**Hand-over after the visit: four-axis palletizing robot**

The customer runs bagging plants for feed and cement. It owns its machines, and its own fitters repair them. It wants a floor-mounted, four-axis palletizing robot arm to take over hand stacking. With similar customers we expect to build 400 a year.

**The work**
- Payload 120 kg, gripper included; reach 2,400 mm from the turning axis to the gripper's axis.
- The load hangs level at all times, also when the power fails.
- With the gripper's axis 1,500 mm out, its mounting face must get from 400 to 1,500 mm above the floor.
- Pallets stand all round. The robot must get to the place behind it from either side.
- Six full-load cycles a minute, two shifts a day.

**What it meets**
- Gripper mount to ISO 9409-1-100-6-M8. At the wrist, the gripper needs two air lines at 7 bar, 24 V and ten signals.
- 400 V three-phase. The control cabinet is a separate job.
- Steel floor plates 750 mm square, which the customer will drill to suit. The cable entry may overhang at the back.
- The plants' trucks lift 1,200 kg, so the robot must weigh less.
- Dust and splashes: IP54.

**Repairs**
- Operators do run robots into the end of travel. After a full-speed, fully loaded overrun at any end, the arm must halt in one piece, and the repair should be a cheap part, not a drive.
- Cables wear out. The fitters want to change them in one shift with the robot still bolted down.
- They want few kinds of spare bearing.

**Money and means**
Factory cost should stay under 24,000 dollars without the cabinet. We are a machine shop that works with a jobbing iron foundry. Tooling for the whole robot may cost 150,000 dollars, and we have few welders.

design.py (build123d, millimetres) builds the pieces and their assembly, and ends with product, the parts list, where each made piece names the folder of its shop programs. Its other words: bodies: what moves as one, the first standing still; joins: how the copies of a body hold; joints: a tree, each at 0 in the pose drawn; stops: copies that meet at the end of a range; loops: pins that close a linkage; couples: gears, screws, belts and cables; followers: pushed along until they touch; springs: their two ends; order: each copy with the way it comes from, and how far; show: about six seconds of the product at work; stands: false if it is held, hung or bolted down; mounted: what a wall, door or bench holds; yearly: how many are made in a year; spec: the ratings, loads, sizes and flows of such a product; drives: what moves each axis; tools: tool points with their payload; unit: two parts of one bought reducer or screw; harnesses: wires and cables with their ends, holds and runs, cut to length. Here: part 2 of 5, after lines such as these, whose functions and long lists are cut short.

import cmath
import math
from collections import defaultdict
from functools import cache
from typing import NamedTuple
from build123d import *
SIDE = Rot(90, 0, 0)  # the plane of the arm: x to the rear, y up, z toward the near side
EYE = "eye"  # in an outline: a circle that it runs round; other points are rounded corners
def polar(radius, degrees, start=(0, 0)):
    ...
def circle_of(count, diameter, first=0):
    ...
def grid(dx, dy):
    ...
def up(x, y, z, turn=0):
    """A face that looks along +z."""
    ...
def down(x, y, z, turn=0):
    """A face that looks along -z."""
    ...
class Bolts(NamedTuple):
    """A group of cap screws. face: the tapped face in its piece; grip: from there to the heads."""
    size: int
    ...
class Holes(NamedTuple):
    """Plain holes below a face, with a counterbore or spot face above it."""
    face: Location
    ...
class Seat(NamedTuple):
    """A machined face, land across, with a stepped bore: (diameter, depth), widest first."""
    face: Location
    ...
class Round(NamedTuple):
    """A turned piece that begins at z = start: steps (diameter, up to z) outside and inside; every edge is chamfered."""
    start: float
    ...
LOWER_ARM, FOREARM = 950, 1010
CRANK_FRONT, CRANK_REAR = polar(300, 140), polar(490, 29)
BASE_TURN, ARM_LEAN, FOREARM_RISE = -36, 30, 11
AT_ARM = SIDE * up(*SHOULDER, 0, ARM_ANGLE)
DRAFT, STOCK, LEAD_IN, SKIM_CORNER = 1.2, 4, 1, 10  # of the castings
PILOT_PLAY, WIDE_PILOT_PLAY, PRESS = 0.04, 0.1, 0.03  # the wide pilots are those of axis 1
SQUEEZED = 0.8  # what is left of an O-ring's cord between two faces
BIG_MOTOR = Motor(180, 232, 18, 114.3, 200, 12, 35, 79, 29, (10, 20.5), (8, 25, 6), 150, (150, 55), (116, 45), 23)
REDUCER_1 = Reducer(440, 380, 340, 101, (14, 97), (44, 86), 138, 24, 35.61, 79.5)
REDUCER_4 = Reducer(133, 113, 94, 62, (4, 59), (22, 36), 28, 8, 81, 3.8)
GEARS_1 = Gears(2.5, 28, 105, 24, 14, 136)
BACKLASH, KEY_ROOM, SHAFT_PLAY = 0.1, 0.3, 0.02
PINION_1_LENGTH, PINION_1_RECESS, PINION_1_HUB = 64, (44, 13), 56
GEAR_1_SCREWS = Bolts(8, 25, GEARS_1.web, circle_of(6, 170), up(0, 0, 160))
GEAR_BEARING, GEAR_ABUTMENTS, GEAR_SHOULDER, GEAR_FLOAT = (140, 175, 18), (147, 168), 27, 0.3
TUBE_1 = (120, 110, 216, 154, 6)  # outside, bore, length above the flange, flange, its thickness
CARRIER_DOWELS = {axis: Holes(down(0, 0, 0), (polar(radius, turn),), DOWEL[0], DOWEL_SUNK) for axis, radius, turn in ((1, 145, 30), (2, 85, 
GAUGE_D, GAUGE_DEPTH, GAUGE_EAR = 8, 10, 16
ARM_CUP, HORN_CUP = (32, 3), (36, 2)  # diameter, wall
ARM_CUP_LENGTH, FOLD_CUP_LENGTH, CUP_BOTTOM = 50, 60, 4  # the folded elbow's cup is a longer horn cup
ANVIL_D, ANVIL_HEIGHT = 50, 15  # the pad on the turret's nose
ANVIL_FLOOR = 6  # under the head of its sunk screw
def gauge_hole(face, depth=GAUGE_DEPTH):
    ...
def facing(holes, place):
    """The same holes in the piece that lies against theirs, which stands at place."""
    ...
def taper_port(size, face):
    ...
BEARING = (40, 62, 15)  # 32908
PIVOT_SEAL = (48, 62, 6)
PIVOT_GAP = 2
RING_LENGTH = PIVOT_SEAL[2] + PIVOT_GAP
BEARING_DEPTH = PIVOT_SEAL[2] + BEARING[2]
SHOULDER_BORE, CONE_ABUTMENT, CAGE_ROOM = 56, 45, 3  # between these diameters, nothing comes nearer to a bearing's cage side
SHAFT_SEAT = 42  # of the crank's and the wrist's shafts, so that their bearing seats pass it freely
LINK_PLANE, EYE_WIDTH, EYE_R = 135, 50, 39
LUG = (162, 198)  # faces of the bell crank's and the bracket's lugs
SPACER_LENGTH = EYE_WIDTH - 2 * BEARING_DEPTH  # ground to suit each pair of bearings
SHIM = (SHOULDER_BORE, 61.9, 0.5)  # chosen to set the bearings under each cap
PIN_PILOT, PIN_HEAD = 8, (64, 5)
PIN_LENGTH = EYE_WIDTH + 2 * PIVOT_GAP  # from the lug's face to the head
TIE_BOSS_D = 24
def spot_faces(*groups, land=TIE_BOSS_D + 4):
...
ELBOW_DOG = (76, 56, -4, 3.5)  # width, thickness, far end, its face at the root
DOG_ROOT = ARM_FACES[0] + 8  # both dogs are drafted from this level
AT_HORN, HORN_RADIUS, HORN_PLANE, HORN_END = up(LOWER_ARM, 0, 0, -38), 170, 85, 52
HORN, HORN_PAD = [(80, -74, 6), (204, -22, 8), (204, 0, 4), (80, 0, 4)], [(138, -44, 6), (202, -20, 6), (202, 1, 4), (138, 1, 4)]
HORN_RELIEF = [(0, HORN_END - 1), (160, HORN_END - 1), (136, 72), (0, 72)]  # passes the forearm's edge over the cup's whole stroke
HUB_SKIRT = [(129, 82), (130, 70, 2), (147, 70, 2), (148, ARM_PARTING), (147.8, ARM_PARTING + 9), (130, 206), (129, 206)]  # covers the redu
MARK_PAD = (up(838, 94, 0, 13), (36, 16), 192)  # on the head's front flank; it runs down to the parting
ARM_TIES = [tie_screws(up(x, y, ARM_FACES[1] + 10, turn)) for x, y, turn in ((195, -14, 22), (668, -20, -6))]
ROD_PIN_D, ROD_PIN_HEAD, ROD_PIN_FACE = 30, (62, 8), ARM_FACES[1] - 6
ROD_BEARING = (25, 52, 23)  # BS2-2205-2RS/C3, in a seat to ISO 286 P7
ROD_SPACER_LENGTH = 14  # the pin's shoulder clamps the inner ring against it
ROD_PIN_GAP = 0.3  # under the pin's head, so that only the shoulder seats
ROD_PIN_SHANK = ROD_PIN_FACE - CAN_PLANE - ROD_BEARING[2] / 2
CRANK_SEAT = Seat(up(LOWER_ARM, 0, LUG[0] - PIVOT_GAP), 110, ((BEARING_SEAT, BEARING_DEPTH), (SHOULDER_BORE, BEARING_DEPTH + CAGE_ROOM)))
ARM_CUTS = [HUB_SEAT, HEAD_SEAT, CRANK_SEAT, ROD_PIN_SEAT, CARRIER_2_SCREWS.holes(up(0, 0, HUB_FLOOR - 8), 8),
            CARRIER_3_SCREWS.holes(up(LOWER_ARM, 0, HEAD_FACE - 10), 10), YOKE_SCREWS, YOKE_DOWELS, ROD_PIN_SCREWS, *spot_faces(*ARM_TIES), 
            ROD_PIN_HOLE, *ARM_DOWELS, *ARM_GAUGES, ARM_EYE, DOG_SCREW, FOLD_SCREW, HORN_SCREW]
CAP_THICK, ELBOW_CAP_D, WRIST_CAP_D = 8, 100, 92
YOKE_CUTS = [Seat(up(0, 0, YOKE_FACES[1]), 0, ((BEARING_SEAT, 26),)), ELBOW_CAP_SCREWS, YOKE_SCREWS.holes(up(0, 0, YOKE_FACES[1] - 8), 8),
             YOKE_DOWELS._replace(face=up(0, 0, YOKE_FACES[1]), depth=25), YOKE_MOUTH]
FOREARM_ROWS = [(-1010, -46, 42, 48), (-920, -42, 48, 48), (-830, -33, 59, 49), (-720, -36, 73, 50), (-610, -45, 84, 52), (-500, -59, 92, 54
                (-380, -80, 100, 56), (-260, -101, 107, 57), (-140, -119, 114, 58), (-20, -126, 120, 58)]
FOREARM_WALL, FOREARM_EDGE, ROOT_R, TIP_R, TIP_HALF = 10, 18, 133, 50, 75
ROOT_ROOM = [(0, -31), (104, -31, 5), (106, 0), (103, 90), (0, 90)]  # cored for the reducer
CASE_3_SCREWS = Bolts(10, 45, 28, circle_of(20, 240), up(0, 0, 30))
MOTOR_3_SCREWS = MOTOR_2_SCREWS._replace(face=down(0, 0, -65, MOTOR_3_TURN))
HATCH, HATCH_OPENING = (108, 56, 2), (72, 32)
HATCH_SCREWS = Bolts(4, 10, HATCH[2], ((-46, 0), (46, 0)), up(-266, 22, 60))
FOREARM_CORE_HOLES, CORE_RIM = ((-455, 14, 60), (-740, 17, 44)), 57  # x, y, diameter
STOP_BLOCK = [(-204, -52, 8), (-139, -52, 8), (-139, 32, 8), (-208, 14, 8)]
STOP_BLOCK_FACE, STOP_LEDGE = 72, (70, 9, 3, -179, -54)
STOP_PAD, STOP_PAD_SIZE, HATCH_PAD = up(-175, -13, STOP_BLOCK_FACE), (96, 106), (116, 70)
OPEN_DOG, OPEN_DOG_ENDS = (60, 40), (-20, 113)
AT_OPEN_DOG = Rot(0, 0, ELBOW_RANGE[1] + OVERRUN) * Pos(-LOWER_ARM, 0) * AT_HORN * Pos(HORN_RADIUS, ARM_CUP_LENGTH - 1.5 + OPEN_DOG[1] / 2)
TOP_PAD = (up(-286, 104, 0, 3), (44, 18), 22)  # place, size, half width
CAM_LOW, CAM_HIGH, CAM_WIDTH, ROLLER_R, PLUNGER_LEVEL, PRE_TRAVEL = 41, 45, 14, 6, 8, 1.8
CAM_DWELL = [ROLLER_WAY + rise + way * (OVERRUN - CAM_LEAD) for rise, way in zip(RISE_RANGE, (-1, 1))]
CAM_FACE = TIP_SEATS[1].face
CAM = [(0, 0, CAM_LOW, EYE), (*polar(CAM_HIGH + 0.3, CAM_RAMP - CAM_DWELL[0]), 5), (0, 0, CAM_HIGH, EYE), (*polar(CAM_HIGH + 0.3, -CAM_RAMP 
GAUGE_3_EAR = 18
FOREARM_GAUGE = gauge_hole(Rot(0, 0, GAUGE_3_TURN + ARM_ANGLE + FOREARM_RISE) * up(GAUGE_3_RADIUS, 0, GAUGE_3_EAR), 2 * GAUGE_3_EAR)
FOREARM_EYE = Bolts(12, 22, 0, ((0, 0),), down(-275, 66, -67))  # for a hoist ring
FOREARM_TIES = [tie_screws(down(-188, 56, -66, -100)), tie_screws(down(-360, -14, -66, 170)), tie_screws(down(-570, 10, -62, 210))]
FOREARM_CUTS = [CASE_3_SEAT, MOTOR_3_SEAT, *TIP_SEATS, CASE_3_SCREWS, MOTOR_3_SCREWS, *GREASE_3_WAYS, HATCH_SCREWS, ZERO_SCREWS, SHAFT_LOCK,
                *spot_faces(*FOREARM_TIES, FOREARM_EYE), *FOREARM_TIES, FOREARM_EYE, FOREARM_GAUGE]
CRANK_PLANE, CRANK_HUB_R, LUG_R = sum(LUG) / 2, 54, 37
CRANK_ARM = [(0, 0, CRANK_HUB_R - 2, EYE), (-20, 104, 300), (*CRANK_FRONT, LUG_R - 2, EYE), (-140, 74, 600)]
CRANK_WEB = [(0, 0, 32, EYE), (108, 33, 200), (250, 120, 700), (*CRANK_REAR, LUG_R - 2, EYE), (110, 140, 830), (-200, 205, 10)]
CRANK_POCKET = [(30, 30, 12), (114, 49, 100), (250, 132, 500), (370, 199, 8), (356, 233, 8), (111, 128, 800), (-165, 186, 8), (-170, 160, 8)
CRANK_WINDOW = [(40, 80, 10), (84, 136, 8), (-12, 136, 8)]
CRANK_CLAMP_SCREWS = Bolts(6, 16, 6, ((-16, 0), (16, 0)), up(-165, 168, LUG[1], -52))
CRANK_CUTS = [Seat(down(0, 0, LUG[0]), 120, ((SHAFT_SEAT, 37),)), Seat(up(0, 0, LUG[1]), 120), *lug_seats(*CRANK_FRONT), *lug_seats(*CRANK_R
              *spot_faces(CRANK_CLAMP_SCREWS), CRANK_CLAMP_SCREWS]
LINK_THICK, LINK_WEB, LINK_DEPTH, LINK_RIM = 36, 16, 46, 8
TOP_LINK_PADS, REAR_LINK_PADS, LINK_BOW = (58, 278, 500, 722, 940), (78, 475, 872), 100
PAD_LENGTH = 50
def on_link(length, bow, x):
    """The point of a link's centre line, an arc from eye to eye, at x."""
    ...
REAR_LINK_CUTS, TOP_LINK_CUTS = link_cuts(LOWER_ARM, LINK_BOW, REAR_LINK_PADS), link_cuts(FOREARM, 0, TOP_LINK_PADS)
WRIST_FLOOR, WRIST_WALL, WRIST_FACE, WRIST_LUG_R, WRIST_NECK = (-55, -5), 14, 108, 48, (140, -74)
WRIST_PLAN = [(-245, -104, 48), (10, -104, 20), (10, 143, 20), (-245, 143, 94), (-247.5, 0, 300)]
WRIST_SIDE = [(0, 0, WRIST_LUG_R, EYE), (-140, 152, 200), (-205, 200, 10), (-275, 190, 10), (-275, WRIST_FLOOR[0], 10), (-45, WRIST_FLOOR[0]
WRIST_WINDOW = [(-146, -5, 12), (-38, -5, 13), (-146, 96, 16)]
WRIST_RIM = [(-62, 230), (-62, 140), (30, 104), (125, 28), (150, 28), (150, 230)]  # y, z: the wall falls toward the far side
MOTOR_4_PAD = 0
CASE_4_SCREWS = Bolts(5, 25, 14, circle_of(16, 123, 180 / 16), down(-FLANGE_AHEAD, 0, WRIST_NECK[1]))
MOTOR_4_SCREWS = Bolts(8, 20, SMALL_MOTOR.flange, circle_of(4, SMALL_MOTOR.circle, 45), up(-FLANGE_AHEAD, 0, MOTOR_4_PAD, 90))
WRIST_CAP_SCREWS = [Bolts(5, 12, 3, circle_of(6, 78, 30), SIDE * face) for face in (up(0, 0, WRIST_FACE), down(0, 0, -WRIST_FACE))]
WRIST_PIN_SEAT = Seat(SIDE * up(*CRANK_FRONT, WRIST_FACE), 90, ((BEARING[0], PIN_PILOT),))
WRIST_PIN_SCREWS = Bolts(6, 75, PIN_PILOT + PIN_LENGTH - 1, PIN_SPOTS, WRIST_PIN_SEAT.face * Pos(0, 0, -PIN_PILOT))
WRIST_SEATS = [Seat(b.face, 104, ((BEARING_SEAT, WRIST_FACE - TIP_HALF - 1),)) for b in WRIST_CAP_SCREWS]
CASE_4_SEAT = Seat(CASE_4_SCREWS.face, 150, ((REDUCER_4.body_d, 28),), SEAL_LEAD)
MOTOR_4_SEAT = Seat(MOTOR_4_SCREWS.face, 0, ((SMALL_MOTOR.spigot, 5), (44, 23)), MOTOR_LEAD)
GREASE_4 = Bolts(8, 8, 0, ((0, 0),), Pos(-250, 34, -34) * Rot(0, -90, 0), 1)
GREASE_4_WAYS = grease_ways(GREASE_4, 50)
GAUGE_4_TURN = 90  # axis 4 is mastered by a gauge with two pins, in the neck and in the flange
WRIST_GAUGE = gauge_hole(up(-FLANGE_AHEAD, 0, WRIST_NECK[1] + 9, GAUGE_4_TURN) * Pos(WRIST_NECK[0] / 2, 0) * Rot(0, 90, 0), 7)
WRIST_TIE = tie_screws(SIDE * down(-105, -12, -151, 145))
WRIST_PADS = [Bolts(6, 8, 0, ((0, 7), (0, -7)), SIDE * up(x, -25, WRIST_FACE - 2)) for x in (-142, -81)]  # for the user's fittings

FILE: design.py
OUTLET_SCREWS = Bolts(6, 12, 3, ((-14, 0), (14, 0)), Pos(-250, -20, -14) * Rot(0, 0, -90) * SIDE)
MOTOR_4_PAD_SIZE, PAD_LAND = (103, 103), 48
# The limit switch lies beside motor 4, with its roller on the forearm's cam; its origin is under the front of its body
AT_SWITCH, SWITCH, SWITCH_NOSE, SWITCH_SOCKET = up(-74, TIP_HALF - CAM_WIDTH / 2, MOTOR_4_PAD), (50, 30, 2 * PLUNGER_LEVEL), 14, 12
SWITCH_SCREWS = Bolts(4, 25, SWITCH[2], ((-10, 10), (-10, -10)), AT_SWITCH)
SWITCH_PAD, SWITCH_PAD_SIZE = AT_SWITCH * Pos(-16, 0), (30, 32)
RAMP_WAY = math.radians(CAM_DWELL[1] - FOREARM_RISE)
AT_PLUNGER = Pos((CAM_LOW + ROLLER_R - PLUNGER_LEVEL * math.sin(RAMP_WAY)) / math.cos(RAMP_WAY), AT_SWITCH.position.Y, PLUNGER_LEVEL) * Rot(0, -90, 0)
PLUNGER_STEM, PLUNGER_COLLAR, PLUNGER_ROOM = 30, 2, (1.8, 9.3)
PLUNGER_RANGE = [AT_PLUNGER.position.X - AT_SWITCH.position.X - PLUNGER_STEM + end - collar for end, collar in zip(PLUNGER_ROOM, (0, PLUNGER_COLLAR))]
WRIST_CUTS = [CASE_4_SEAT, MOTOR_4_SEAT, WRIST_GAUGE, WRIST_PIN_SEAT, *WRIST_SEATS, CASE_4_SCREWS, MOTOR_4_SCREWS, *WRIST_CAP_SCREWS, WRIST_PIN_SCREWS, SWITCH_SCREWS,
              *GREASE_4_WAYS, *spot_faces(WRIST_TIE, GREASE_4), WRIST_TIE, *(Seat(b.face, PAD_LAND) for b in (*WRIST_PADS, OUTLET_SCREWS)), *WRIST_PADS, OUTLET_SCREWS]

# Tool flange to ISO 9409-1-100-6-M8; z = 0 is its face
FLANGE_D, FLANGE_BODY, FLANGE_LIP, FLANGE_THICK, FLANGE_RECESS = 125, 124, 7, 25, (63, 6)
CARRIER_4_SCREWS = Bolts(6, 25, 15, circle_of(12, 78, 15), down(0, 0, 0))
TOOL_SCREWS = Bolts(8, 12, 0, circle_of(6, 100), down(0, 0, 0))
TOOL_PIN = Holes(down(0, 0, 0), (polar(50, 30),), 8, 10)
FLANGE_SUMP, SUMP_RING, CARRIER_4_WAY = (40, 11), (46, 2), 20
DRAIN_4 = taper_port(12, Pos(0, -FLANGE_BODY / 2, 16) * SIDE)
DRAIN_4_WAY = Holes(DRAIN_4.face, DRAIN_4.spots, 5, (FLANGE_BODY - FLANGE_SUMP[0]) / 2)
FLANGE_GAUGE = gauge_hole(up(0, 0, 16, GAUGE_4_TURN) * Pos(FLANGE_BODY / 2, 0) * Rot(0, 90, 0), 7)
FLANGE_DOWEL = facing(CARRIER_DOWELS[4], up(0, 0, FLANGE_THICK))
FLANGE_CUTS = [CARRIER_4_SCREWS.holes(down(0, 0, 10), 10), TOOL_SCREWS, TOOL_PIN, FLANGE_DOWEL, DRAIN_4, DRAIN_4_WAY, FLANGE_GAUGE]

# ---------------------------------------------------------------- balancer: z from the trunnions to the rod pin, x along them

ROD_PIN_AT = (AT_ARM * Pos(*ROD_PIN, CAN_PLANE)).position
TRUNNION_AT = (SIDE * Pos(*TRUNNION, CAN_PLANE)).position
AT_CAN = Plane(TRUNNION_AT, x_dir=(0, -1, 0), z_dir=ROD_PIN_AT - TRUNNION_AT).location
ROD_OUT = (ROD_PIN_AT - TRUNNION_AT).length
AT_ROD = AT_CAN * Pos(0, 0, ROD_OUT)
CAN_D, CAN_BORE, CAN_RIM, CAN_ENDS, CAN_BOTTOM, CAN_PAD, CAN_HOLE = 254, 212, 266, (-192, 272), 18, 131, 90
COVER_THICK, COVER_SPIGOT = 24, (218, 4)
CAN_FLATS = 255  # across the rim and the cover, so that they pass between the cheeks
CAN_FRONT = CAN_ENDS[1] + COVER_THICK
COVER_SCREWS = Bolts(10, 35, 14, circle_of(8, 241, 22.5), up(0, 0, CAN_ENDS[1]))
REAR_CAP = (130, 3)
REAR_CAP_SCREWS = Bolts(6, 12, REAR_CAP[1], circle_of(4, 112, 45), down(0, 0, CAN_ENDS[0] - 4))
TRUNNION_BUSH = (32, 38, 18, 48, 2)  # bore, outside, length, flange, its thickness
CAN_SEATS = [Seat(Rot(0, turn, 0) * up(0, 0, CAN_PAD), 80, ((TRUNNION_BUSH[1], TRUNNION_BUSH[2] + 1),)) for turn in (90, -90)]
CAN_MOUTH = Seat(COVER_SCREWS.face, 280, ((COVER_SPIGOT[0], COVER_SPIGOT[1] + 1),))
CAN_CUTS = [CAN_MOUTH, COVER_SCREWS, Seat(REAR_CAP_SCREWS.face, 150), REAR_CAP_SCREWS, *CAN_SEATS]
GUIDE = (64, 200, 100, 8)  # outside, length, flange, its thickness
GUIDE_SCREWS = Bolts(5, 12, 3, circle_of(4, 83, 45), up(0, 0, COVER_THICK))
ROD_D, ROD_BUSH, WIPER = 40, (40, 46, 40), (40, 50, 5)
ROD_UNDERSIZE = 0.1  # as ground; chromed, the rod is 40 e7 to ISO 286, and runs free in the pressed bushes
ROD_EYE = (36, 36, 70, 68)  # radius, thickness, to its shoulder, width there: unpinned, the shoulder rests on the guide tube's flange
ROD_THREAD, ROD_STUDS, PISTON_AT, PISTON = 24, (28, 34), 504, (204, 20, 28)
ROD_EYE_THREAD = Bolts(ROD_THREAD, ROD_STUDS[0], 0, ((0, 0),), Pos(-ROD_EYE[2], 0, 0) * Rot(0, -90, 0))  # its drill stops short of the bearing's seat
ROD_LOCK = Bolts(6, 6, 0, ((18 - ROD_EYE[2], 0),), up(0, 0, ROD_EYE[1] / 2))  # a set screw on the rod's thread
SPRING_PILOTS, SPRING_STEP = (158, 120), 8
SPRING_ROOM = CAN_ENDS[1] - COVER_SPIGOT[1] - (ROD_OUT - PISTON_AT)
# the two springs are wound in opposite hands, so that they cannot catch; drawn alike
# wire, outside, active coils, free length, fitted length: 56 N/mm together, 8.5 to 17 kN
OUTER_SPRING, INNER_SPRING = (20, 202, 7.5, 548, SPRING_ROOM), (15, 154, 9.5, 527, SPRING_ROOM - 2 * SPRING_STEP)
VENTS = Holes(up(0, 0, COVER_THICK), ((0, 54.5), (0, -54.5)), 5, COVER_THICK + COVER_SPIGOT[1] + 2 * SPRING_STEP)
COVER_CUTS = [COVER_SCREWS.holes(up(0, 0, COVER_SCREWS.grip), 10), GUIDE_SCREWS, VENTS]
ROD_EYE_OUTLINE = [(0, 0, ROD_EYE[0], EYE), (-ROD_EYE[2], ROD_EYE[3] / 2, 2), (-ROD_EYE[2], -ROD_EYE[3] / 2, 2)]
ROD_EYE_CUTS = [Seat(up(0, 0, ROD_EYE[1] / 2), 0, ((ROD_BEARING[1] - PRESS, (ROD_EYE[1] + ROD_BEARING[2]) / 2), (47, ROD_EYE[1] + 1))), ROD_EYE_THREAD, ROD_LOCK]
ROD_EYE_NOTCH = (up(30, 0, ROD_BEARING[2] / 2 - 0.5), 60, ROD_PIN_D + 4)  # lets the spacer in the clevis pass

# Outlets for the gripper, on an angle at the wrist's front
OUTLET_ANGLE = (76, 16, 22, 44, 3)  # width, below the screws, above them, forward, thickness
OUTLET_CORNER = 5
HOSE_ELBOW = (9, 22)  # height and reach of its port
HOSE_D, HOSE_SOCKET = 8, 14
OUTLET_SPOTS = ((-25, 20), (0, 31), (25, 26))  # across, forward: two air couplers and the signal socket
OUTLET_D, AIR_PITCH, SOCKET_PITCH, BULKHEAD_NUT = 16, 1, 1.5, (19, 5)
SOCKET_PLUG_END = (12, 10, 22)  # M12 x 1 to IEC 61076-2-101, from and to so far behind the socket's shoulder

# ---------------------------------------------------------------- turned pieces

LINK_PIN = Round(0.5 - PIN_PILOT, ((BEARING[0] - 0.02, 8), (BEARING[0] + PRESS, PIN_LENGTH - RING_LENGTH), (PIVOT_SEAL[0], PIN_LENGTH), (PIN_HEAD[0], PIN_LENGTH + PIN_HEAD[1])))
SEAL_RING = Round(0, ((PIVOT_SEAL[0], RING_LENGTH),), ((BEARING[0] + 0.1, RING_LENGTH),))
# its rim pilots in the link's eye, and keeps it within 0.2 of the pin's way
BEARING_SPACER = Round(0, ((CONE_ABUTMENT, CAGE_ROOM), (SHOULDER_BORE - 0.4, SPACER_LENGTH - CAGE_ROOM), (CONE_ABUTMENT, SPACER_LENGTH)), ((BEARING[0] + 0.1, SPACER_LENGTH),), 0.3)
CRANK_SHAFT_HALF, WRIST_SHAFT_HALF = ((LUG[1] - LUG[0]) / 2 + PIVOT_GAP + BEARING_DEPTH, TIP_HALF + PIVOT_GAP + BEARING_DEPTH)
CRANK_SHAFT, WRIST_SHAFT = (
    Round(-half, ((BEARING[0] + PRESS, BEARING[2] + RING_LENGTH + 0.5 - half), (seat, half - BEARING[2] - RING_LENGTH), (PIVOT_SEAL[0], half - BEARING[2]), (BEARING[0] + PRESS, half)))
    for half, seat in ((CRANK_SHAFT_HALF, SHAFT_SEAT + PRESS), (WRIST_SHAFT_HALF, SHAFT_SEAT - SHAFT_PLAY)))
PULLER_THREAD = Bolts(12, 18, 0, ((0, 0),), up(0, 0, WRIST_SHAFT_HALF))
ELBOW_CAP, WRIST_CAP = (Round(-spigot, ((BEARING[1] - 0.1, 0), (d, CAP_THICK)), ((SHOULDER_BORE, CAGE_ROOM - spigot), (0, CAP_THICK)))
                        for d, spigot in ((ELBOW_CAP_D, YOKE_FACES[1] - CRANK_PLANE - CRANK_SHAFT_HALF - SHIM[2]), (WRIST_CAP_D, WRIST_FACE - WRIST_SHAFT_HALF - SHIM[2])))
TRUNNION_SHANK = TRUNNION_WALL + 0.6  # leaves the can its end play between the bushes' flanges
TRUNNION_ROUND = Round(-TRUNNION_SHANK - TRUNNION_PIN[4], ((TRUNNION_PIN[3] - 0.06, -TRUNNION_SHANK), (TRUNNION_PIN[2] - PILOT_PLAY, 0), TRUNNION_PIN[:2]), edge=1)
# It slides through the bearing, with anti-fretting paste; its screws, at 3 N m with thread locker, then clamp the inner ring
ROD_PIN_ROUND = Round(-128, ((ROD_BEARING[0] - SHAFT_PLAY, -ROD_PIN_SHANK), (ROD_PIN_D - SHAFT_PLAY, ROD_PIN_GAP), ROD_PIN_HEAD))
ROD_SPACER = Round(0, ((ROD_PIN_D + PRESS, ROD_SPACER_LENGTH),), ((ROD_BEARING[0] + 0.2, ROD_SPACER_LENGTH),), 0.3)
CRUSH_CUP, ARM_CUP_ROUND, HORN_CUP_ROUND, FOLD_CUP_ROUND = (Round(0, ((d, length),), ((0, CUP_BOTTOM), (d - 2 * wall, length)), 0.3)
                                                            for d, wall, length in ((CUP_D, CUP_WALL, CUP_LENGTH), (*ARM_CUP, ARM_CUP_LENGTH), (*HORN_CUP, ARM_CUP_LENGTH), (*HORN_CUP, FOLD_CUP_LENGTH)))
CUP_HOLE = CUP_SCREWS[0].holes(up(0, 0, CUP_BOTTOM))
ANVIL_ROUND = Round(0, ((ANVIL_D, ANVIL_HEIGHT),), edge=1)
ANVIL_HOLE = ANVIL_SCREW.holes(up(0, 0, ANVIL_FLOOR), ANVIL_HEIGHT - ANVIL_FLOOR)
COVER_DEPTH = COVER_SPIGOT[1] + 2 * SPRING_STEP
FRONT_COVER = Round(-COVER_DEPTH, ((SPRING_PILOTS[1], SPRING_STEP - COVER_DEPTH), (SPRING_PILOTS[0], -COVER_SPIGOT[1]), (COVER_SPIGOT[0] - 0.1, 0), (CAN_RIM, COVER_THICK)),
                    ((GUIDE[0], COVER_THICK),), 1)

PISTON_ROUND = Round(-PISTON[1], ((PISTON[0], 0), (SPRING_PILOTS[0], SPRING_STEP), (SPRING_PILOTS[1], 2 * SPRING_STEP)), ((PISTON[2], 2 * SPRING_STEP),), 1)
GUIDE_TUBE = Round(-GUIDE[1], ((GUIDE[0] - 2, -COVER_THICK - COVER_DEPTH), (GUIDE[0] - 0.06, 0), GUIDE[2:]),
                   ((ROD_BUSH[1], ROD_BUSH[2] - GUIDE[1]), (ROD_D + 2, GUIDE[3] - WIPER[2] - ROD_BUSH[2]), (ROD_BUSH[1], GUIDE[3] - WIPER[2]), (WIPER[1], GUIDE[3])))
NUT_AT = -PISTON_AT - PISTON[1]
ROD = Round(NUT_AT - ROD_STUDS[1], ((ROD_THREAD, NUT_AT + 6), (PISTON[2] - 0.06, 2 * SPRING_STEP - PISTON_AT), (ROD_D - ROD_UNDERSIZE, -ROD_EYE[2]), (ROD_THREAD, ROD_STUDS[0] - ROD_EYE[2])), edge=1.5)
THREAD_RELIEF = (19.6, 6)  # DIN 76
ROD_RELIEFS = (NUT_AT, -ROD_EYE[2])
SUMP_RING_SEAT = FLANGE_THICK - SQUEEZED * SUMP_RING[1]
TOOL_FLANGE = Round(0, ((FLANGE_D, FLANGE_LIP), (FLANGE_BODY, FLANGE_THICK + 3)),
                    (FLANGE_RECESS, (0, FLANGE_SUMP[1]), (FLANGE_SUMP[0], SUMP_RING_SEAT), (SUMP_RING[0] + 2 * SUMP_RING[1], FLANGE_THICK), (REDUCER_4.carrier_d, FLANGE_THICK + 3)))
TURRET_TUBE = Round(-TUBE_1[4], ((TUBE_1[3], 0), (TUBE_1[0] - PILOT_PLAY, TUBE_1[2])), (TUBE_1[1:3],), 1.5)
# It stands out of the tube and the turret's throat, so that the harness touches only its rounded plastic ends
CABLE_LINER = Round(-TUBE_1[4] - 4, ((TUBE_1[1] + 0.08, TUBE_1[2]), (TUBE_1[0] - 1, TUBE_1[2] + 14)), ((TUBE_1[1] - 14, TUBE_1[2] + 14),), 3)


def tip_d(gears, teeth):
    return gears.module * (teeth + 2)


PINION_1 = Round(0, ((tip_d(GEARS_1, GEARS_1.pinion), GEARS_1.width + 2), (PINION_1_HUB, PINION_1_LENGTH)), (PINION_1_RECESS, (BIG_MOTOR.shaft_d, PINION_1_LENGTH)))
GEAR_HUB = GEAR_SHOULDER + GEAR_BEARING[2]
CENTRE_GEAR_1 = Round(0, ((tip_d(GEARS_1, GEARS_1.wheel), GEARS_1.width), (GEAR_ABUTMENTS[0], GEAR_SHOULDER), (GEAR_BEARING[0] + PRESS, GEAR_HUB)),
                      ((GEARS_1.pilot, GEARS_1.web), (TUBE_1[0] + 4, GEAR_HUB)))
GEAR_1_HOLES = GEAR_1_SCREWS.holes(up(0, 0, GEARS_1.web), GEARS_1.width - GEARS_1.web)
WRIST_PIN_HOLES = WRIST_PIN_SCREWS.holes(up(0, 0, PIN_LENGTH - 1), 6)


def head_holes(bolts, thickness):
    """Clearance holes in a flange that lies on z = 0; the heads are sunk by what the grip leaves of it."""
    return bolts.holes(up(0, 0, bolts.grip), thickness - bolts.grip)


# ---------------------------------------------------------------- shapes that many pieces share


def outline(points, inset=0):
    """A face bounded by straights and arcs through counter-clockwise points (x, y, radius), moved inward by inset."""
    def tangent(a, b):
        span = b[0] - a[0]
        return cmath.rect(1, cmath.phase(span) - math.asin((b[1] - a[1]) / abs(span)))

    count = len(points)
    marks = [(complex(*p[:2]), p[2] if EYE in p else 0) for p in points]
    ways = [tangent(marks[k], marks[(k + 1) % count]) for k in range(count)]
    arcs = []
    for k, point in enumerate(points):
        (centre, radius), before, after = marks[k], ways[k - 1], ways[k]
        turn = cmath.phase(after / before)
        if EYE in point:
            turn %= 2 * math.pi
        else:
            radius = math.copysign(point[2], turn)
            centre += (after - before) / abs(after - before) * point[2] / math.cos(turn / 2)
        spots = [centre - 1j * before * cmath.rect(radius - inset, turn * share) for share in (0, 0.5, 1)]
        arcs.append([(s.real, s.imag) for s in spots])
    return Face(Wire([edge for k, arc in enumerate(arcs) for edge in (Edge.make_line(arcs[k - 1][2], arc[0]), Edge.make_three_point_arc(*arc))]))


def box_outline(width, height, radius, x=0, y=0):
    return [(x + dx, y + dy, radius) for dx, dy in grid(width, height)]


def slab(points, z0, z1, parting=None, edges=(0, 0), draft=DRAFT):
    """An outline from z0 to z1, drafted both ways from the parting, with its lower and upper edges rounded."""
    parting = z0 if parting is None else parting
    levels = sorted({z0, min(max(parting, z0), z1), z1})
    with BuildPart() as part:
        if draft:
            loft([Pos(0, 0, z) * outline(points, abs(z - parting) * math.tan(math.radians(draft))) for z in levels], ruled=True)
        else:
            extrude(Pos(0, 0, z0) * outline(points), z1 - z0, dir=(0, 0, 1))
        for radius, end in zip(edges, (0, -1)):
            if radius:
                fillet(part.edges().group_by(Axis.Z)[end], radius)
    return part.part


def turned(profile):
    """A solid of revolution about z from points (radius, z), or (radius, z, rounding)."""
    with BuildPart() as part:
        with BuildSketch(Plane.XZ) as sketch:
            Polygon(*[p[:2] for p in profile], align=None)
            for r, z, rounding in (p for p in profile if len(p) == 3):
                fillet(sketch.vertices().sort_by_distance((r, z, 0))[0], rounding)
        revolve(axis=Axis.Z)
    return part.part


def ring(bore, outside, z0, z1):
    return turned([(bore / 2, z0), (outside / 2, z0), (outside / 2, z1), (bore / 2, z1)])


def prism(plane, points, start, end):
    with BuildPart() as part:
        with BuildSketch(plane.offset(start)):
            Polygon(*points, align=None)
        extrude(amount=end - start, dir=plane.z_dir)
    return part.part


def boss(face, diameter, height):
    """A cast boss below a face that is machined later, with its stock."""
    return face * turned([(0, -height), (diameter / 2 + 0.06 * (height + STOCK), -height), (diameter / 2, STOCK - 1), (0, STOCK - 1)])


def tie_bosses(*groups, height=16):
    return [boss(g.face * Pos(*spot), TIE_BOSS_D, height) for g in groups for spot in g.spots]


def skim(face, width, height):
    """The stock that a face cut takes off a rectangular pad."""
    return face * slab(box_outline(width, height, SKIM_CORNER), 0, 3 * STOCK, draft=0)


def cutters(feature):
    """What machining a seat, a group of plain holes or a group of tapped holes takes away."""
    if isinstance(feature, Seat):
        over = STOCK + 3
        leads = {k: (deep * math.tan(math.radians(angle)), deep) for k, (deep, angle) in feature.lead_ins.items()}
        mouth = feature.steps[0][0] / 2 + leads[0][0] if feature.steps else 0
        profile, level = [(0, over), (feature.land / 2, over), (feature.land / 2, 0)] if feature.land else [(0, over), (mouth, over)], 0
        for k, (d, depth) in enumerate(feature.steps):
            profile += [(d / 2 + leads[k][0], level), (d / 2, level - leads[k][1])] if k in leads else [(d / 2, level)]
            profile.append((d / 2, level := -depth))
        return [feature.face * turned([*profile, (0, level)])]
    if isinstance(feature, Bolts):
        r, core = feature.size / 2, (feature.size - feature.pitch) / 2
        tool = turned([(0, 1), (r, 1), (r, -feature.depth), (core, -feature.depth), (core, -feature.drilled), (0, -feature.drilled - 0.36 * core)])
    else:
        r, top = feature.d / 2, feature.sunk + 1
        head = [(feature.sink_d / 2, top), (feature.sink_d / 2, 0), (r, 0)] if feature.sunk else [(r, top)]
        tool = turned([(0, top), *head, (r, -feature.depth - 1), (0, -feature.depth - 1 - 0.36 * r)])
    return [feature.face * Pos(*spot) * tool for spot in feature.spots]


def machine(features):
    """Cuts the features from the part that is being built."""
    for kind in (Seat, Bolts, Holes):
        if tools := [tool for feature in features if isinstance(feature, kind) for tool in cutters(feature)]:
            add(tools, mode=Mode.SUBTRACT, clean=kind is Seat)


# ---------------------------------------------------------------- castings


def octagon(flat, diagonal, radius):
    half = diagonal * math.sqrt(2) - flat
    return [(*polar(math.hypot(flat, half), side + way * math.degrees(math.atan2(half, flat))), radius) for side in (0, 90, 180, 270) for way in (-1, 1)]


def rear_slope(wall):
    """What lies over the falling deck at both sides of the well and the tunnel."""
    with BuildPart() as slope:
        add(Pos(0, BASE_SLOPE[0], BASE_TOP - wall) * Rot(-BASE_SLOPE[1], 0, 0) * slab(box_outline(800, 560, 10, 0, 180), 0, 200, draft=0))
        add([turned([(0, 0), (266 - 2 * wall, 0), (250 - 2 * wall, 400), (0, 400)]), slab(box_outline(TUNNEL[0] + 12 - 2 * wall, 600, 30, 0, 300), 0, 400, draft=2)], mode=Mode.SUBTRACT)
    return slope.part


@cache
def base_body():
    with BuildPart() as body:
        plate = octagon(BASE_SIZE / 2, (BASE_SIZE - BASE_CORNER) / math.sqrt(2), 12)
        add(slab(plate, -STOCK, FOOT_TOP, SKIRT, (0, 3)))
        for turn in (0, 90):  # only the four feet touch the floor
            add(Rot(0, 0, turn) * slab(box_outline(BASE_SIZE - 2 * FOOT, 800, 10), -10, SKIRT, edges=(0, 3), draft=3), mode=Mode.SUBTRACT)
        add(slab(octagon(BASE_FLAT, BASE_DIAGONAL, 100), SKIRT, BASE_TOP, edges=(0, 10), draft=2))
        add(turned([(0, BASE_TOP - 3), (DECK_CONE, BASE_TOP - 3), (DECK_CONE, BASE_TOP), (WELL_D / 2 - 2, WELL_TOP), (0, WELL_TOP)]))
        add(rear_slope(0), mode=Mode.SUBTRACT)
        length = TUNNEL[1] + STOCK + 2 - TUNNEL_START
        add(slab(box_outline(TUNNEL[0], length, 12, 0, TUNNEL_START + length / 2), SKIRT, TUNNEL[2], edges=(0, 6)))
        add(LID_SCREWS.face * slab(box_outline(LID[0] + 2, LID[1] + 2, 10), -8, STOCK - 1))
        add(AT_TROUGH * slab(box_outline(TROUGH_BLOCK[0] + 8, TROUGH_BLOCK[1] + 8, 10), SKIRT + 1 - AT_TROUGH.position.Z, STOCK - 1))
        add([boss(BASE_GAUGE.face, TIE_BOSS_D, 30), *tie_bosses(BASE_BOND)])
    return body.part


@cache
def base_room():
    """The hollow round the reducer's well, with the two windows, the tunnel's mouth and the opening in its roof."""
    with BuildPart() as room:
        add(slab(octagon(BASE_FLAT - BASE_WALL, BASE_DIAGONAL - BASE_WALL, 30), -40, BASE_TOP - BASE_DECK, SKIRT, (0, 10), 2.5))
        add(turned([(WELL_HOLE / 2, WELL_FLOOR[0], 8), (WELL_D / 2 + WELL_WALL - 2, WELL_FLOOR[0], 14), (WELL_D / 2 + WELL_WALL + 2, 200), (0, 200), (0, 110), (WELL_HOLE / 2, 110)]),
            mode=Mode.SUBTRACT)
        add(slab(box_outline(CABLE_WAY[0], 220, 12, 0, 160), 20, CABLE_WAY[1], edges=(0, 8), draft=3))
        add(AT_TROUGH * slab(box_outline(TROUGH_BLOCK[0] - 10, TROUGH_BLOCK[1] + 60, 14), -64, 0, 0), mode=Mode.SUBTRACT)
        add(slab(box_outline(BASE_NOTCH[0] + 44, 130, 14, 0, -275), BASE_NOTCH[1] - 22, 200, 200, (8, 0)), mode=Mode.SUBTRACT)
        for turn in (0, 180):  # ribs from the well to the side walls
            add(Rot(0, 0, turn) * slab(box_outline(140, 34, 11, 245, 0), SKIRT + 4, 200, 200, (5, 0)), mode=Mode.SUBTRACT)
        add(rear_slope(BASE_DECK), mode=Mode.SUBTRACT)
        for turn, shift in BASE_WINDOWS:
            add(Rot(0, 0, turn + 90) * SIDE * slab(box_outline(*BASE_WINDOW[:2], 9, shift, BASE_WINDOW[2]), 270, 370, draft=0))
        add(PANEL_FACE * slab(box_outline(*TUNNEL_MOUTH[:2], 12), 260 - TUNNEL[1], 40, draft=0))
        add(slab(box_outline(TUNNEL_MOUTH[0] - 30, 100, 20, 0, 300), -40, 60, SKIRT))
        add(LID_SCREWS.face * slab(box_outline(*LID_OPENING, 12), -42, 30))
        add([BASE_CLAMP.face * slab(box_outline(*CLAMP_PAD, 8), -8, STOCK - 1), *tie_bosses(EARTH_BAR_SCREWS)], mode=Mode.SUBTRACT)
    return room.part


@cache
def base_pockets():
    """The reducer's well and the notch at the front."""
    floor, top, inner, outer = WELL_FLOOR[1], WELL_SEAT.face.position.Z + STOCK - 1, REDUCER_1.carrier_d / 2 - STOCK, WELL_COLLAR[0] / 2
    well = turned([(0, floor), (inner - 1, floor), (inner, top), (outer - 1, top), (outer, floor, 4), (WELL_D / 2 - 1, floor, 10), (WELL_D / 2 + 2.5, 230), (0, 230)])
    return [well, slab(box_outline(BASE_NOTCH[0] + 4, 160, 12, 0, -BASE_NOTCH[2] - 80), BASE_NOTCH[1], 230, 230, (5, 0), 2)]


def make_base():
    with BuildPart() as base:
        add(base_body())
        add(base_pockets(), mode=Mode.SUBTRACT)
        add(base_room(), mode=Mode.SUBTRACT)
        add([skim(down(0, 0, 0), 700, 700), skim(PANEL_FACE, 340, 200)], mode=Mode.SUBTRACT)
        add([skim(face, width + 12, height + 12) for face, (width, height) in ((BASE_CLAMP.face, CLAMP_PAD), (AT_TROUGH, TROUGH_BLOCK), (LID_SCREWS.face, LID[:2]))],
            mode=Mode.SUBTRACT)
        add(AT_TROUGH * slab(box_outline(*TROUGH[:2], SKIM_CORNER), -TROUGH[2], 1, draft=0), mode=Mode.SUBTRACT)
        add(ring(0, *WELL_MOUTH, WELL_TOP + 1), mode=Mode.SUBTRACT)
        machine(BASE_CUTS)
    return base.part


def neck_casting():
    low, high, bore = NECK_FACES[0] - STOCK, NECK_FACES[1] + STOCK, NECK_BORE / 2
    spigot, seat, top = NECK_SPIGOT[0] / 2 + STOCK, REDUCER_1.body_d / 2 - STOCK, high + NECK_SPIGOT[1]
    return turned([(seat, low), (NECK_BRIM / 2 - 0.5, low), (NECK_BRIM / 2, NECK_SHELF), (NECK_BRIM / 2 - 0.2, WELL_TOP - 1, 1), (NECK_D / 2 + 0.6, NECK_ROOT, 12),
                   (NECK_D / 2, high), (spigot + 1, high, 3), (spigot, top), (bore + 1.5, top), (bore, NECK_SHELF), (seat - 10, NECK_SHELF), (seat - 1, NECK_SHELF - 9)])


def make_neck_ring():
    face, (spigot, height) = NECK_FACES[1], NECK_SPIGOT
    r, top = (spigot - WIDE_PILOT_PLAY) / 2, face + height
    with BuildPart() as neck:
        add(neck_casting())
        add(turned([(0, top), (r - LEAD_IN, top), (r, top - LEAD_IN), (r, face), (NECK_D, face), (NECK_D, top + 9), (0, top + 9)]), mode=Mode.SUBTRACT)
        add(ring(*NECK_GROOVE, face - SQUEEZED * NECK_SEAL[1], face + 1), mode=Mode.SUBTRACT)
        machine([CASE_1_SEAT, CASE_1_SCREWS, NECK_HOLES, NECK_DOWEL])
    return neck.part


def ear(radius, reach, root):
    """The outline of a lug round the origin, which widens toward -x."""
    return [(0, 0, radius, EYE), (-reach, root / 2, 3), (-reach, -root / 2, 3)]


@cache
def turret_casting():
    inner, outer = CAN_PLANE + CHEEK_GAP, CAN_PLANE + CHEEK_GAP + CHEEK
    far_inner = CAN_PLANE - CHEEK_GAP
    with BuildPart() as turret:
        # the near cheek, which curls under into the balancer's trough
        add(SIDE * slab(NEAR_CHEEK, far_inner - 10, outer, inner + 10))
        section = [(-outer, TRAY[0], 48), (60, TRAY[0], 1), (60, TRAY[1] - 2, 1), (-inner, TRAY[1] - 2, 30), (-inner, 700, 1), (-outer, 700, 1)]
        add(Plane.YZ.location * slab(section, -200, 400, draft=0), mode=Mode.INTERSECT)
        add(SIDE * (slab(FAR_CHEEK, far_inner - CHEEK, far_inner, far_inner) - slab(CABLE_WINDOW, -60, 0, draft=2)))
        add([boss(face, 76, 8) for face in TRUNNION_FACES] + [boss(pad.face, THRUST_PAD, 8) for pad in THRUST_PADS])
        add([SIDE * slab(box_outline(24, 66, 4, x, 319), inner + 1, outer + 3) for x in CHEEK_PADS])
        # disc and tray
        add(turned([(0, NECK_FACES[1] - STOCK), (NECK_D / 2, NECK_FACES[1] - STOCK), (NECK_D / 2 + 1, DISC[0], 2), (DISC_D / 2 - 0.6, DISC[0], 4), (DISC_D / 2, DISC[1], 5), (220, DISC[1] + 2, 6), (202, TRAY[0] + 4), (0, TRAY[0] + 4)]))
        add(slab(TRAY_PLAN, TRAY[0] + 1, TRAY[1], edges=(5, 5)))
        add(slab(box_outline(TURRET_DOG[0] - 190, TURRET_DOG[1], 5, -(TURRET_DOG[0] + 190) / 2), TURRET_DOG[2], TRAY[0] + 8, sum(DISC) / 2))
        add(Rot(0, 0, GAUGE_1_TURN) * Pos(GAUGE_1_RADIUS, 0) * slab(ear(GAUGE_EAR, 65, 50), *GAUGE_1_EAR, edges=(2, 2)))
        add([Rot(0, 0, turn) * Plane.YZ.location * slab(box_outline(38, 29, 5, 0, 263.5), 182, 240, 240, draft=2) for turn in RIB_POCKETS], mode=Mode.SUBTRACT)
        add(up(*MOTOR_1_SPOT, 0) * slab(box_outline(MOTOR_1_BOSS, MOTOR_1_BOSS, 30), 300, MOTOR_1_PAD + STOCK, edges=(6, 0)))
        add(up(*MOTOR_1_SPOT, 0) * turned([(0, DISC[0] + 3), (61, DISC[0] + 3), (59, 305), (0, 305)]))
        add([*tie_bosses(TURRET_TIE, MAST_TAPS), GATE_PAD * slab(box_outline(80, 24, 3), -6, 0)])
        # pedestal with the anvil's nose, and the shoulder drum
        far, near = PEDESTAL_FACES
        nose = (near - far) / 2 + 1
        round_nose = slab([(NOSE_TIP + nose, -(near + far) / 2, nose, EYE), (0, -near - 1, 1), (0, 1 - far, 1)], 280, 600, draft=0)
        add(SIDE * slab(PEDESTAL, far, near, far, (4, 0)) & round_nose)
        add(SIDE * slab(BUTTRESS, -62, 0, 0, (6, 0)))
        add(SIDE * slab(BUTTRESS_POCKET, -80, 36, edges=(0, 5), draft=2), mode=Mode.SUBTRACT)
        add(Pos(-215, -54, 0) * turned([(0, 300), (23, 300), (21, 385, 12), (0, 385)]))
        add(AT_BACK_STOP * slab(BACK_STOP, *BACK_STOP_FACES, edges=(0, 3)))
        add(AT_SHOULDER * ring(0, 270, -90, 90), mode=Mode.SUBTRACT)
        add(AT_SHOULDER * ring(0, 296, 20, 90), mode=Mode.SUBTRACT)
        add(AT_SHOULDER * turned(DRUM))
        add(AT_SHOULDER * ring(0, 50, -90, 90), mode=Mode.SUBTRACT)
        # gear chamber, cable way, and a dent for the balancer's rim
        add(turned(GEAR_CHAMBER), mode=Mode.SUBTRACT)
        add(up(*MOTOR_1_SPOT, 0) * turned([(0, 243), (36, 243, 4), (38, 345), (0, 345)]), mode=Mode.SUBTRACT)
        add(AT_CAN * Rot(2.5, 0, 0) * ring(0, CAN_RIM + 10, 150, CAN_FRONT + 10), mode=Mode.SUBTRACT)
    return turret.part


def make_turret():
    with BuildPart() as turret:
        add(turret_casting())
        add([skim(MOTOR_1_SCREWS.face, *MOTOR_1_PAD_SIZE), skim(BRACKET_FACE, 130, 340)], mode=Mode.SUBTRACT)
        machine(TURRET_CUTS)
    return turret.part


@cache
def bracket_casting():
    foot, (inner, outer) = CHEEK_GAP + CHEEK, ARCH_LEG
    far_foot = [(inner, CHEEK_TOP - STOCK, 3), (foot, CHEEK_TOP - STOCK, 3), (foot, CHEEK_TOP + BRACKET_FOOT - 0.7, 3), (outer, CHEEK_TOP + BRACKET_FOOT, 2)]
    section = [*ARCH_SOFFIT, *far_foot, *ARCH_BACK, *((-y, z, r) for y, z, r in reversed(far_foot))]
    with BuildPart() as bracket:
        add(slab(ARCH_SIDE, CAN_PLANE - 170, CAN_PLANE + 170, CRANK_PLANE))
        add(Pos(0, 0, CAN_PLANE) * Rot(0, 90, 0) * slab(section, 100, 300, draft=0), mode=Mode.INTERSECT)
        add(prism(Plane.XZ, ARCH_SKEW, -800, -600), mode=Mode.SUBTRACT)
        add(slab(BRACKET_LUG, LUG[0] + 2, LUG[1] - 1, CRANK_PLANE, (3, 3)))
        add(Pos(*LINK_FOOT, CRANK_PLANE) * eye_boss(LUG_R - 2, LUG[1] - LUG[0]))
    return bracket.part


def make_link_bracket():
    with BuildPart() as bracket:
        add(bracket_casting())
        add(skim(BRACKET_SOLE, 130, 340), mode=Mode.SUBTRACT)
        machine(BRACKET_CUTS)
    return bracket.part


def eye_boss(radius, width):
    """A round boss with stock on both faces, drafted from its middle."""
    half = width / 2 + STOCK - 1
    return turned([(0, -half), (radius - half / 40, -half), (radius, 0), (radius - half / 40, half), (0, half)])

@cache
def arm_body():
    far, near = ARM_FACES
    with BuildPart() as arm:
        add(slab(ARM_OUTLINE, far, near, ARM_PARTING, (7, 7)))
        place, size, end = MARK_PAD
        add([turned(HUB_SKIRT), place * slab(box_outline(*size, 4), ARM_PARTING, end, edges=(0, 2))])
        # the head is cut down for the bell crank; the face slopes to the yoke's pad
        add(prism(Plane.XZ, [(735, near + 1), (810, YOKE_FACES[0] + 2), (1100, YOKE_FACES[0] + 2), (1100, near + 1)], -200, 200), mode=Mode.SUBTRACT)
        add(slab(HEAD_RELIEF, HEAD_FACE, near + 5, near + 5, (5, 0)), mode=Mode.SUBTRACT)
        add(boss(CRANK_SEAT.face, 98, 44))
        # the hub's pocket, with its tube and three ribs
        tube, bore = (d / 2 for d in HUB_TUBE)
        pocket = turned([(tube + 1, HUB_FLOOR, 5), (HUB_POCKET / 2 - 3, HUB_FLOOR, 6), (HUB_POCKET / 2, near + 1), (tube - 1, near + 1)])
        ribs = [Rot(0, 0, turn) * slab(box_outline(100, HUB_RIB + 2, 3, 85, 0), HUB_FLOOR - 2, near - 4, edges=(0, 1)) for turn in HUB_RIBS]
        add([pocket - ribs, turned([(0, HUB_FLOOR), (bore - 1, HUB_FLOOR, 6), (bore + 1, near + 1), (0, near + 1)])], mode=Mode.SUBTRACT)
        add(turned([(0, far - 1), (107, far - 1), (105, 111, 5), (0, 111)]), mode=Mode.SUBTRACT)
        add(tie_bosses(*ARM_TIES))
        # dogs for the cups of shoulder and elbow
        add(AT_DOG * slab([(DOG[0], DOG[2], 6), (DOG[1], DOG[2], 6), (DOG[1], DOG[3], 6), (DOG[0], DOG[3], 6)], DOG[4], DOG_ROOT, DOG_ROOT, (3, 0)))
        width, thickness, end, face = ELBOW_DOG
        add(AT_FOLD * slab(box_outline(width, thickness, 8, 0, face - thickness / 2), end, DOG_ROOT, DOG_ROOT, (2, 0), FOLD_DRAFT))
        add([AT_HORN * slab(HORN, far + 1, HEAD_FACE - 1, ARM_PARTING, (3, 2)), AT_HORN * (slab(HORN_PAD, HORN_END, HEAD_FACE, ARM_PARTING, (3, 2)) - turned(HORN_RELIEF))])
    return arm.part


@cache
def arm_room():
    """The hollow of the lower arm, with the two holes that its core stands in."""
    with BuildPart() as room:
        add(slab(ARM_ROOM, ARM_FACES[0] + ARM_WALL, ARM_FACES[1] - ARM_WALL - 2, ARM_PARTING, (8, 8)))
        add([slab(box_outline(end - start, 400, 40, (start + end) / 2), ARM_FACES[0], ARM_FACES[0] + DOG_BED_WALL, draft=45) for start, end in DOG_BEDS], mode=Mode.SUBTRACT)
        add(Pos(*DENT_SPOT) * ring(0, DENT_D + 2 * ARM_WALL, *ARM_FACES), mode=Mode.SUBTRACT)
        add([Pos(*spot) * ring(0, CORE_HOLE_D, ARM_FACES[0] - 1, ARM_PARTING) for spot in ARM_CORE_HOLES])
    return room.part


@cache
def clevis_slot():
    with BuildPart() as slot:
        add(Pos(*ROD_PIN) * ring(0, 250, CAN_PLANE - CLEVIS / 2, CAN_PLANE + CLEVIS / 2))
        add(slab([(0, 0, CLEVIS_ROOT, EYE), (300, -CLEVIS_ROOT, 5), (300, CLEVIS_ROOT, 5)], 0, 200, draft=0), mode=Mode.SUBTRACT)
    return slot.part


def link_dent():
    return Pos(*DENT_SPOT) * ring(0, DENT_D, *DENT_ENDS)


def make_lower_arm():
    with BuildPart() as arm:
        add(arm_body())
        add([arm_room(), clevis_slot(), link_dent(), skim(YOKE_PAD, *YOKE_PAD_SIZE)], mode=Mode.SUBTRACT)
        machine(ARM_CUTS)
    return arm.part


def yoke_casting():
    low, high = YOKE_FACES
    return slab(YOKE_OUTLINE, low - STOCK + 1, high + STOCK - 1, (low + high) / 2)


def make_elbow_yoke():
    with BuildPart() as yoke:
        add(yoke_casting())
        add([skim(face(0, 0, z), 300, 130) for face, z in zip((down, up), YOKE_FACES)], mode=Mode.SUBTRACT)
        machine(YOKE_CUTS)
    return yoke.part


def forearm_loft(rows, wall=0):
    """A rounded box section through the rows, drafted from the middle plane."""
    def section(x, low, high, half):
        low, high, half, lean, edge = low + wall, high - wall, half - wall, half / 25, FOREARM_EDGE - wall
        corners = [(low, 0, 60), (low + lean, -half, edge), (high - lean, -half, edge), (high, 0, 60), (high - lean, half, edge), (low + lean, half, edge)]
        return Plane.YZ.offset(x) * outline(corners)

    with BuildPart() as part:
        loft([section(*row) for row in rows])
    return part.part


@cache
def forearm_body():
    near, far = CASE_3_SCREWS.face.position.Z + STOCK, MOTOR_3_SCREWS.face.position.Z - STOCK
    with BuildPart() as forearm:
        add(forearm_loft(FOREARM_ROWS))
        add(turned([(0, far), (ROOT_R - 1.5, far), (ROOT_R, 0), (ROOT_R - 1, near), (0, near)]))
        add([turned([(0, z), (ROOT_R + 3, z, 3), (ROOT_R + 6, 2.2 * z), (0, 2.2 * z)]) for z in (near, far)], mode=Mode.SUBTRACT)
        add([slab(box_outline(200, 300, 8, 15, 0), *sorted((z, 2.2 * z)), 2.2 * z, draft=3) for z in (near, far)], mode=Mode.SUBTRACT)
        add(Pos(-FOREARM, 0) * eye_boss(TIP_R, 2 * TIP_HALF))
        add([boss(down(x, y, STOCK - 1 - CORE_RIM), d + 14, 8) for x, y, d in FOREARM_CORE_HOLES])
        add([slab(STOP_BLOCK, 50, STOP_BLOCK_FACE + 2), slab(box_outline(*STOP_LEDGE), 50, STOP_BLOCK_FACE + 3)])
        add(AT_OPEN_DOG * slab(box_outline(*OPEN_DOG, 5), *OPEN_DOG_ENDS, 0, (3, 3)))
        place, size, half = TOP_PAD
        add(place * slab(box_outline(*size, 4), -half, half, 0, (2, 2)))
        add(FOREARM_GAUGE.face * slab(ear(GAUGE_EAR, 28, 50), -FOREARM_GAUGE.depth, 0, -GAUGE_3_EAR, (2, 2)))
        add(HATCH_SCREWS.face * slab(box_outline(HATCH[0] + 4, HATCH[1] + 4, 8), -9, 2))
        add(tie_bosses(*FOREARM_TIES, FOREARM_EYE))
    return forearm.part


@cache
def forearm_room():
    """The hollow of the forearm, with the hatch and the two holes that its core stands in."""
    with BuildPart() as room:
        add(forearm_loft(FOREARM_ROWS[1:-1], FOREARM_WALL))
        add(up(*FOLD_SPOT, 0, -FOLD_SLOPE) * slab(box_outline(80, 40, 8), -60, 60, 0, draft=-DRAFT), mode=Mode.SUBTRACT)  # twice the wall over the cup
        add(HATCH_SCREWS.face * slab(box_outline(*HATCH_OPENING, 8), -30, 3, draft=0))
        add([Pos(x, y) * ring(0, d, -60, 0) for x, y, d in FOREARM_CORE_HOLES])
    return room.part


def make_forearm():
    with BuildPart() as forearm:
        add(forearm_body())
        add([forearm_room(), turned(ROOT_ROOM)], mode=Mode.SUBTRACT)
        add([skim(HATCH_SCREWS.face, *HATCH_PAD), skim(STOP_PAD, *STOP_PAD_SIZE)], mode=Mode.SUBTRACT)
        add(CAM_FACE * (ring(0, 2 * TIP_R + 10, -CAM_WIDTH, STOCK) - slab(CAM, -CAM_WIDTH - 1, STOCK + 1, draft=0)), mode=Mode.SUBTRACT)
        machine(FOREARM_CUTS)
    return forearm.part


@cache
def crank_casting():
    with BuildPart() as crank:
        add(slab(CRANK_WEB, LUG[0] + 3, LUG[1] - 2, CRANK_PLANE, (3, 3)))
        add(slab(CRANK_POCKET, CRANK_PLANE + 7, LUG[1], LUG[1], (4, 0), 3), mode=Mode.SUBTRACT)
        add(slab(CRANK_POCKET, LUG[0], CRANK_PLANE - 7, LUG[0], (0, 4), 3), mode=Mode.SUBTRACT)
        add(slab(CRANK_WINDOW, LUG[0], LUG[1], CRANK_PLANE, draft=-3), mode=Mode.SUBTRACT)
        add(slab(CRANK_ARM, LUG[0] + 2, LUG[1] - 1, CRANK_PLANE, (4, 4)))
        for spot, radius in (((0, 0), CRANK_HUB_R), (CRANK_FRONT, LUG_R), (CRANK_REAR, LUG_R)):
            add(Pos(*spot, CRANK_PLANE) * eye_boss(radius, LUG[1] - LUG[0]))
        add(tie_bosses(CRANK_CLAMP_SCREWS, height=6))
    return crank.part


def make_bell_crank():
    with BuildPart() as crank:
        add(crank_casting())
        machine(CRANK_CUTS)
    return crank.part


def strip(length, bow, start, end, width):
    """A band along a link's centre line, between two distances from its first eye."""
    with BuildSketch() as band:
        if bow:
            SlotArc(Edge.make_three_point_arc(*(on_link(length, bow, x) for x in (start + width / 2, (start + end) / 2, end - width / 2))), width)
        else:
            with Locations(((start + end) / 2, 0)):
                RectangleRounded(end - start, width, width / 3)
    return band.face()


@cache
def link_casting(length, bow, pads):
    """An I-section bar between two eyes, left solid at the pads."""
    half, lean = LINK_THICK / 2, 1
    with BuildPart() as link:
        loft([Pos(0, 0, z) * strip(length, bow, 0, length, LINK_DEPTH - lean * abs(z) / half) for z in (-half, 0, half)], ruled=True)
        fillet(link.edges().group_by(Axis.Z)[0] + link.edges().group_by(Axis.Z)[-1], 3)
        for x, toward in ((0, 100), (length, length - 100)):
            add(slab([(x, 0, EYE_R - 2, EYE), (*on_link(length, bow, toward), LINK_DEPTH / 2 - 4, EYE)], 0.5 - half, half - 0.5, 0, (3, 3)))
            add(Pos(x, 0) * eye_boss(EYE_R, EYE_WIDTH))
        for start, end in zip(pads, pads[1:]):
            for way in (1, -1):
                with BuildPart(mode=Mode.SUBTRACT) as pocket:
                    loft([Pos(0, 0, way * z) * strip(length, bow, start + PAD_LENGTH / 2 - more, end - PAD_LENGTH / 2 + more, LINK_DEPTH - 2 * LINK_RIM + 2 * more)
                          for z, more in ((LINK_WEB / 2, 0), (half + 1, lean))], ruled=True)
                    fillet(pocket.edges().group_by(Axis.Z)[0 if way > 0 else -1], 4)
    return link.part


def make_rear_link():
    with BuildPart() as link:
        add(link_casting(LOWER_ARM, LINK_BOW, REAR_LINK_PADS))
        machine(REAR_LINK_CUTS)
    return link.part


def make_top_link():
    with BuildPart() as link:
        add(link_casting(FOREARM, 0, TOP_LINK_PADS))
        machine(TOP_LINK_CUTS)
    return link.part


@cache
def wrist_casting():
    fork = TIP_HALF + PIVOT_GAP
    with BuildPart() as wrist:
        # a cup that is tall on the near side and open toward the forearm
        add(slab(WRIST_PLAN, WRIST_FLOOR[0] - 0.5, 220, edges=(14, 0), draft=0))
        add(SIDE * slab(WRIST_SIDE, -150, 150, 0), mode=Mode.INTERSECT)
        (front, near, near_r), _, _, (_, far, far_r), _ = WRIST_PLAN
        room = [(front + WRIST_WALL, near + WRIST_WALL + 2, near_r - WRIST_WALL), (90, near + WRIST_WALL + 2, 10), (90, far - WRIST_WALL, 10), (front + WRIST_WALL, far - WRIST_WALL, far_r - WRIST_WALL)]
        add(slab(room, WRIST_FLOOR[1], 240, edges=(5, 0), draft=-DRAFT), mode=Mode.SUBTRACT)
        add(prism(Plane.YZ, WRIST_RIM, -300, 100), mode=Mode.SUBTRACT)
        add(SIDE * slab(WRIST_WINDOW, 70, 106, 106, draft=2), mode=Mode.SUBTRACT)
        add(slab([(-52, WRIST_FACE - 4, 8), (90, WRIST_FACE - 4, 8), (90, 170, 8), (-62, 170, 8)], -80, 80, 0, draft=-DRAFT), mode=Mode.SUBTRACT)
        # pivot lugs, link lug, reducer neck, motor pad
        add([b.face * turned([(0, fork - WRIST_FACE), (WRIST_LUG_R + 1, fork - WRIST_FACE, 3), (WRIST_LUG_R, STOCK - 1), (0, STOCK - 1)]) for b in WRIST_CAP_SCREWS])
        add(slab(box_outline(200, 2 * fork, 12, 28, 0), -80, 80, draft=0), mode=Mode.SUBTRACT)
        add(WRIST_PIN_SEAT.face * turned([(0, -46), (EYE_R + 1, -46, 6), (EYE_R, STOCK - 1), (0, STOCK - 1)]))
        add(boss(CASE_4_SCREWS.face, WRIST_NECK[0] - 2, 24))
        add(MOTOR_4_SCREWS.face * slab(box_outline(102, 102, 14), -14, STOCK - 1))
        add(SWITCH_PAD * slab(box_outline(*SWITCH_PAD_SIZE, 5), -10, 2))
        add(tie_bosses(WRIST_TIE, GREASE_4))
        add([b.face * slab(box_outline(22, 32, 5), -8, 2) for b in WRIST_PADS])
        add(OUTLET_SCREWS.face * slab(box_outline(42, 22, 8), -8, 2))
        add(CASE_4_SCREWS.face * turned([(0, 10), (51, 10), (50, -53, 5), (0, -53)]), mode=Mode.SUBTRACT)
    return wrist.part


def make_wrist_housing():
    with BuildPart() as wrist:
        add(wrist_casting())
        add([skim(MOTOR_4_SCREWS.face, *MOTOR_4_PAD_SIZE), skim(SWITCH_PAD, *(size + 6 for size in SWITCH_PAD_SIZE))], mode=Mode.SUBTRACT)
        machine(WRIST_CUTS)
    return wrist.part


@cache
def can_body():
    rear, front = CAN_ENDS
    with BuildPart() as can:
        add(turned([(0, rear - 9.5), (68, rear - 6), (70, rear - 3), (CAN_D / 2 - 3, rear, 16), (CAN_D / 2, front - 34, 10), (CAN_RIM / 2, front - 26, 4),
                    (CAN_RIM / 2, front + 2.5), (CAN_BORE / 2, front + 4), (0, front + 4)]))
        add(slab(box_outline(CAN_FLATS, 2 * CAN_RIM, 1), rear - 20, front + 20, draft=0), mode=Mode.INTERSECT)
        add([boss(seat.face, 66, 22) for seat in CAN_SEATS])
    return can.part


@cache
def can_room():
    rear, front = CAN_ENDS
    return turned([(0, rear - 12), (CAN_HOLE / 2, rear - 12), (CAN_HOLE / 2, rear + CAN_BOTTOM, 4), (CAN_BORE / 2, rear + CAN_BOTTOM, 10), (CAN_BORE / 2, front + 10), (0, front + 10)])


def make_balancer_can():
    with BuildPart() as can:
        add(can_body())
        add(can_room(), mode=Mode.SUBTRACT)
        machine(CAN_CUTS)
    return can.part


# ---------------------------------------------------------------- turned and milled pieces


def round_piece(shape, *features):
    with BuildPart() as part:
        add(turned(shape.line(1) + shape.line(-1)[::-1]))
        machine(features)
    return part.part
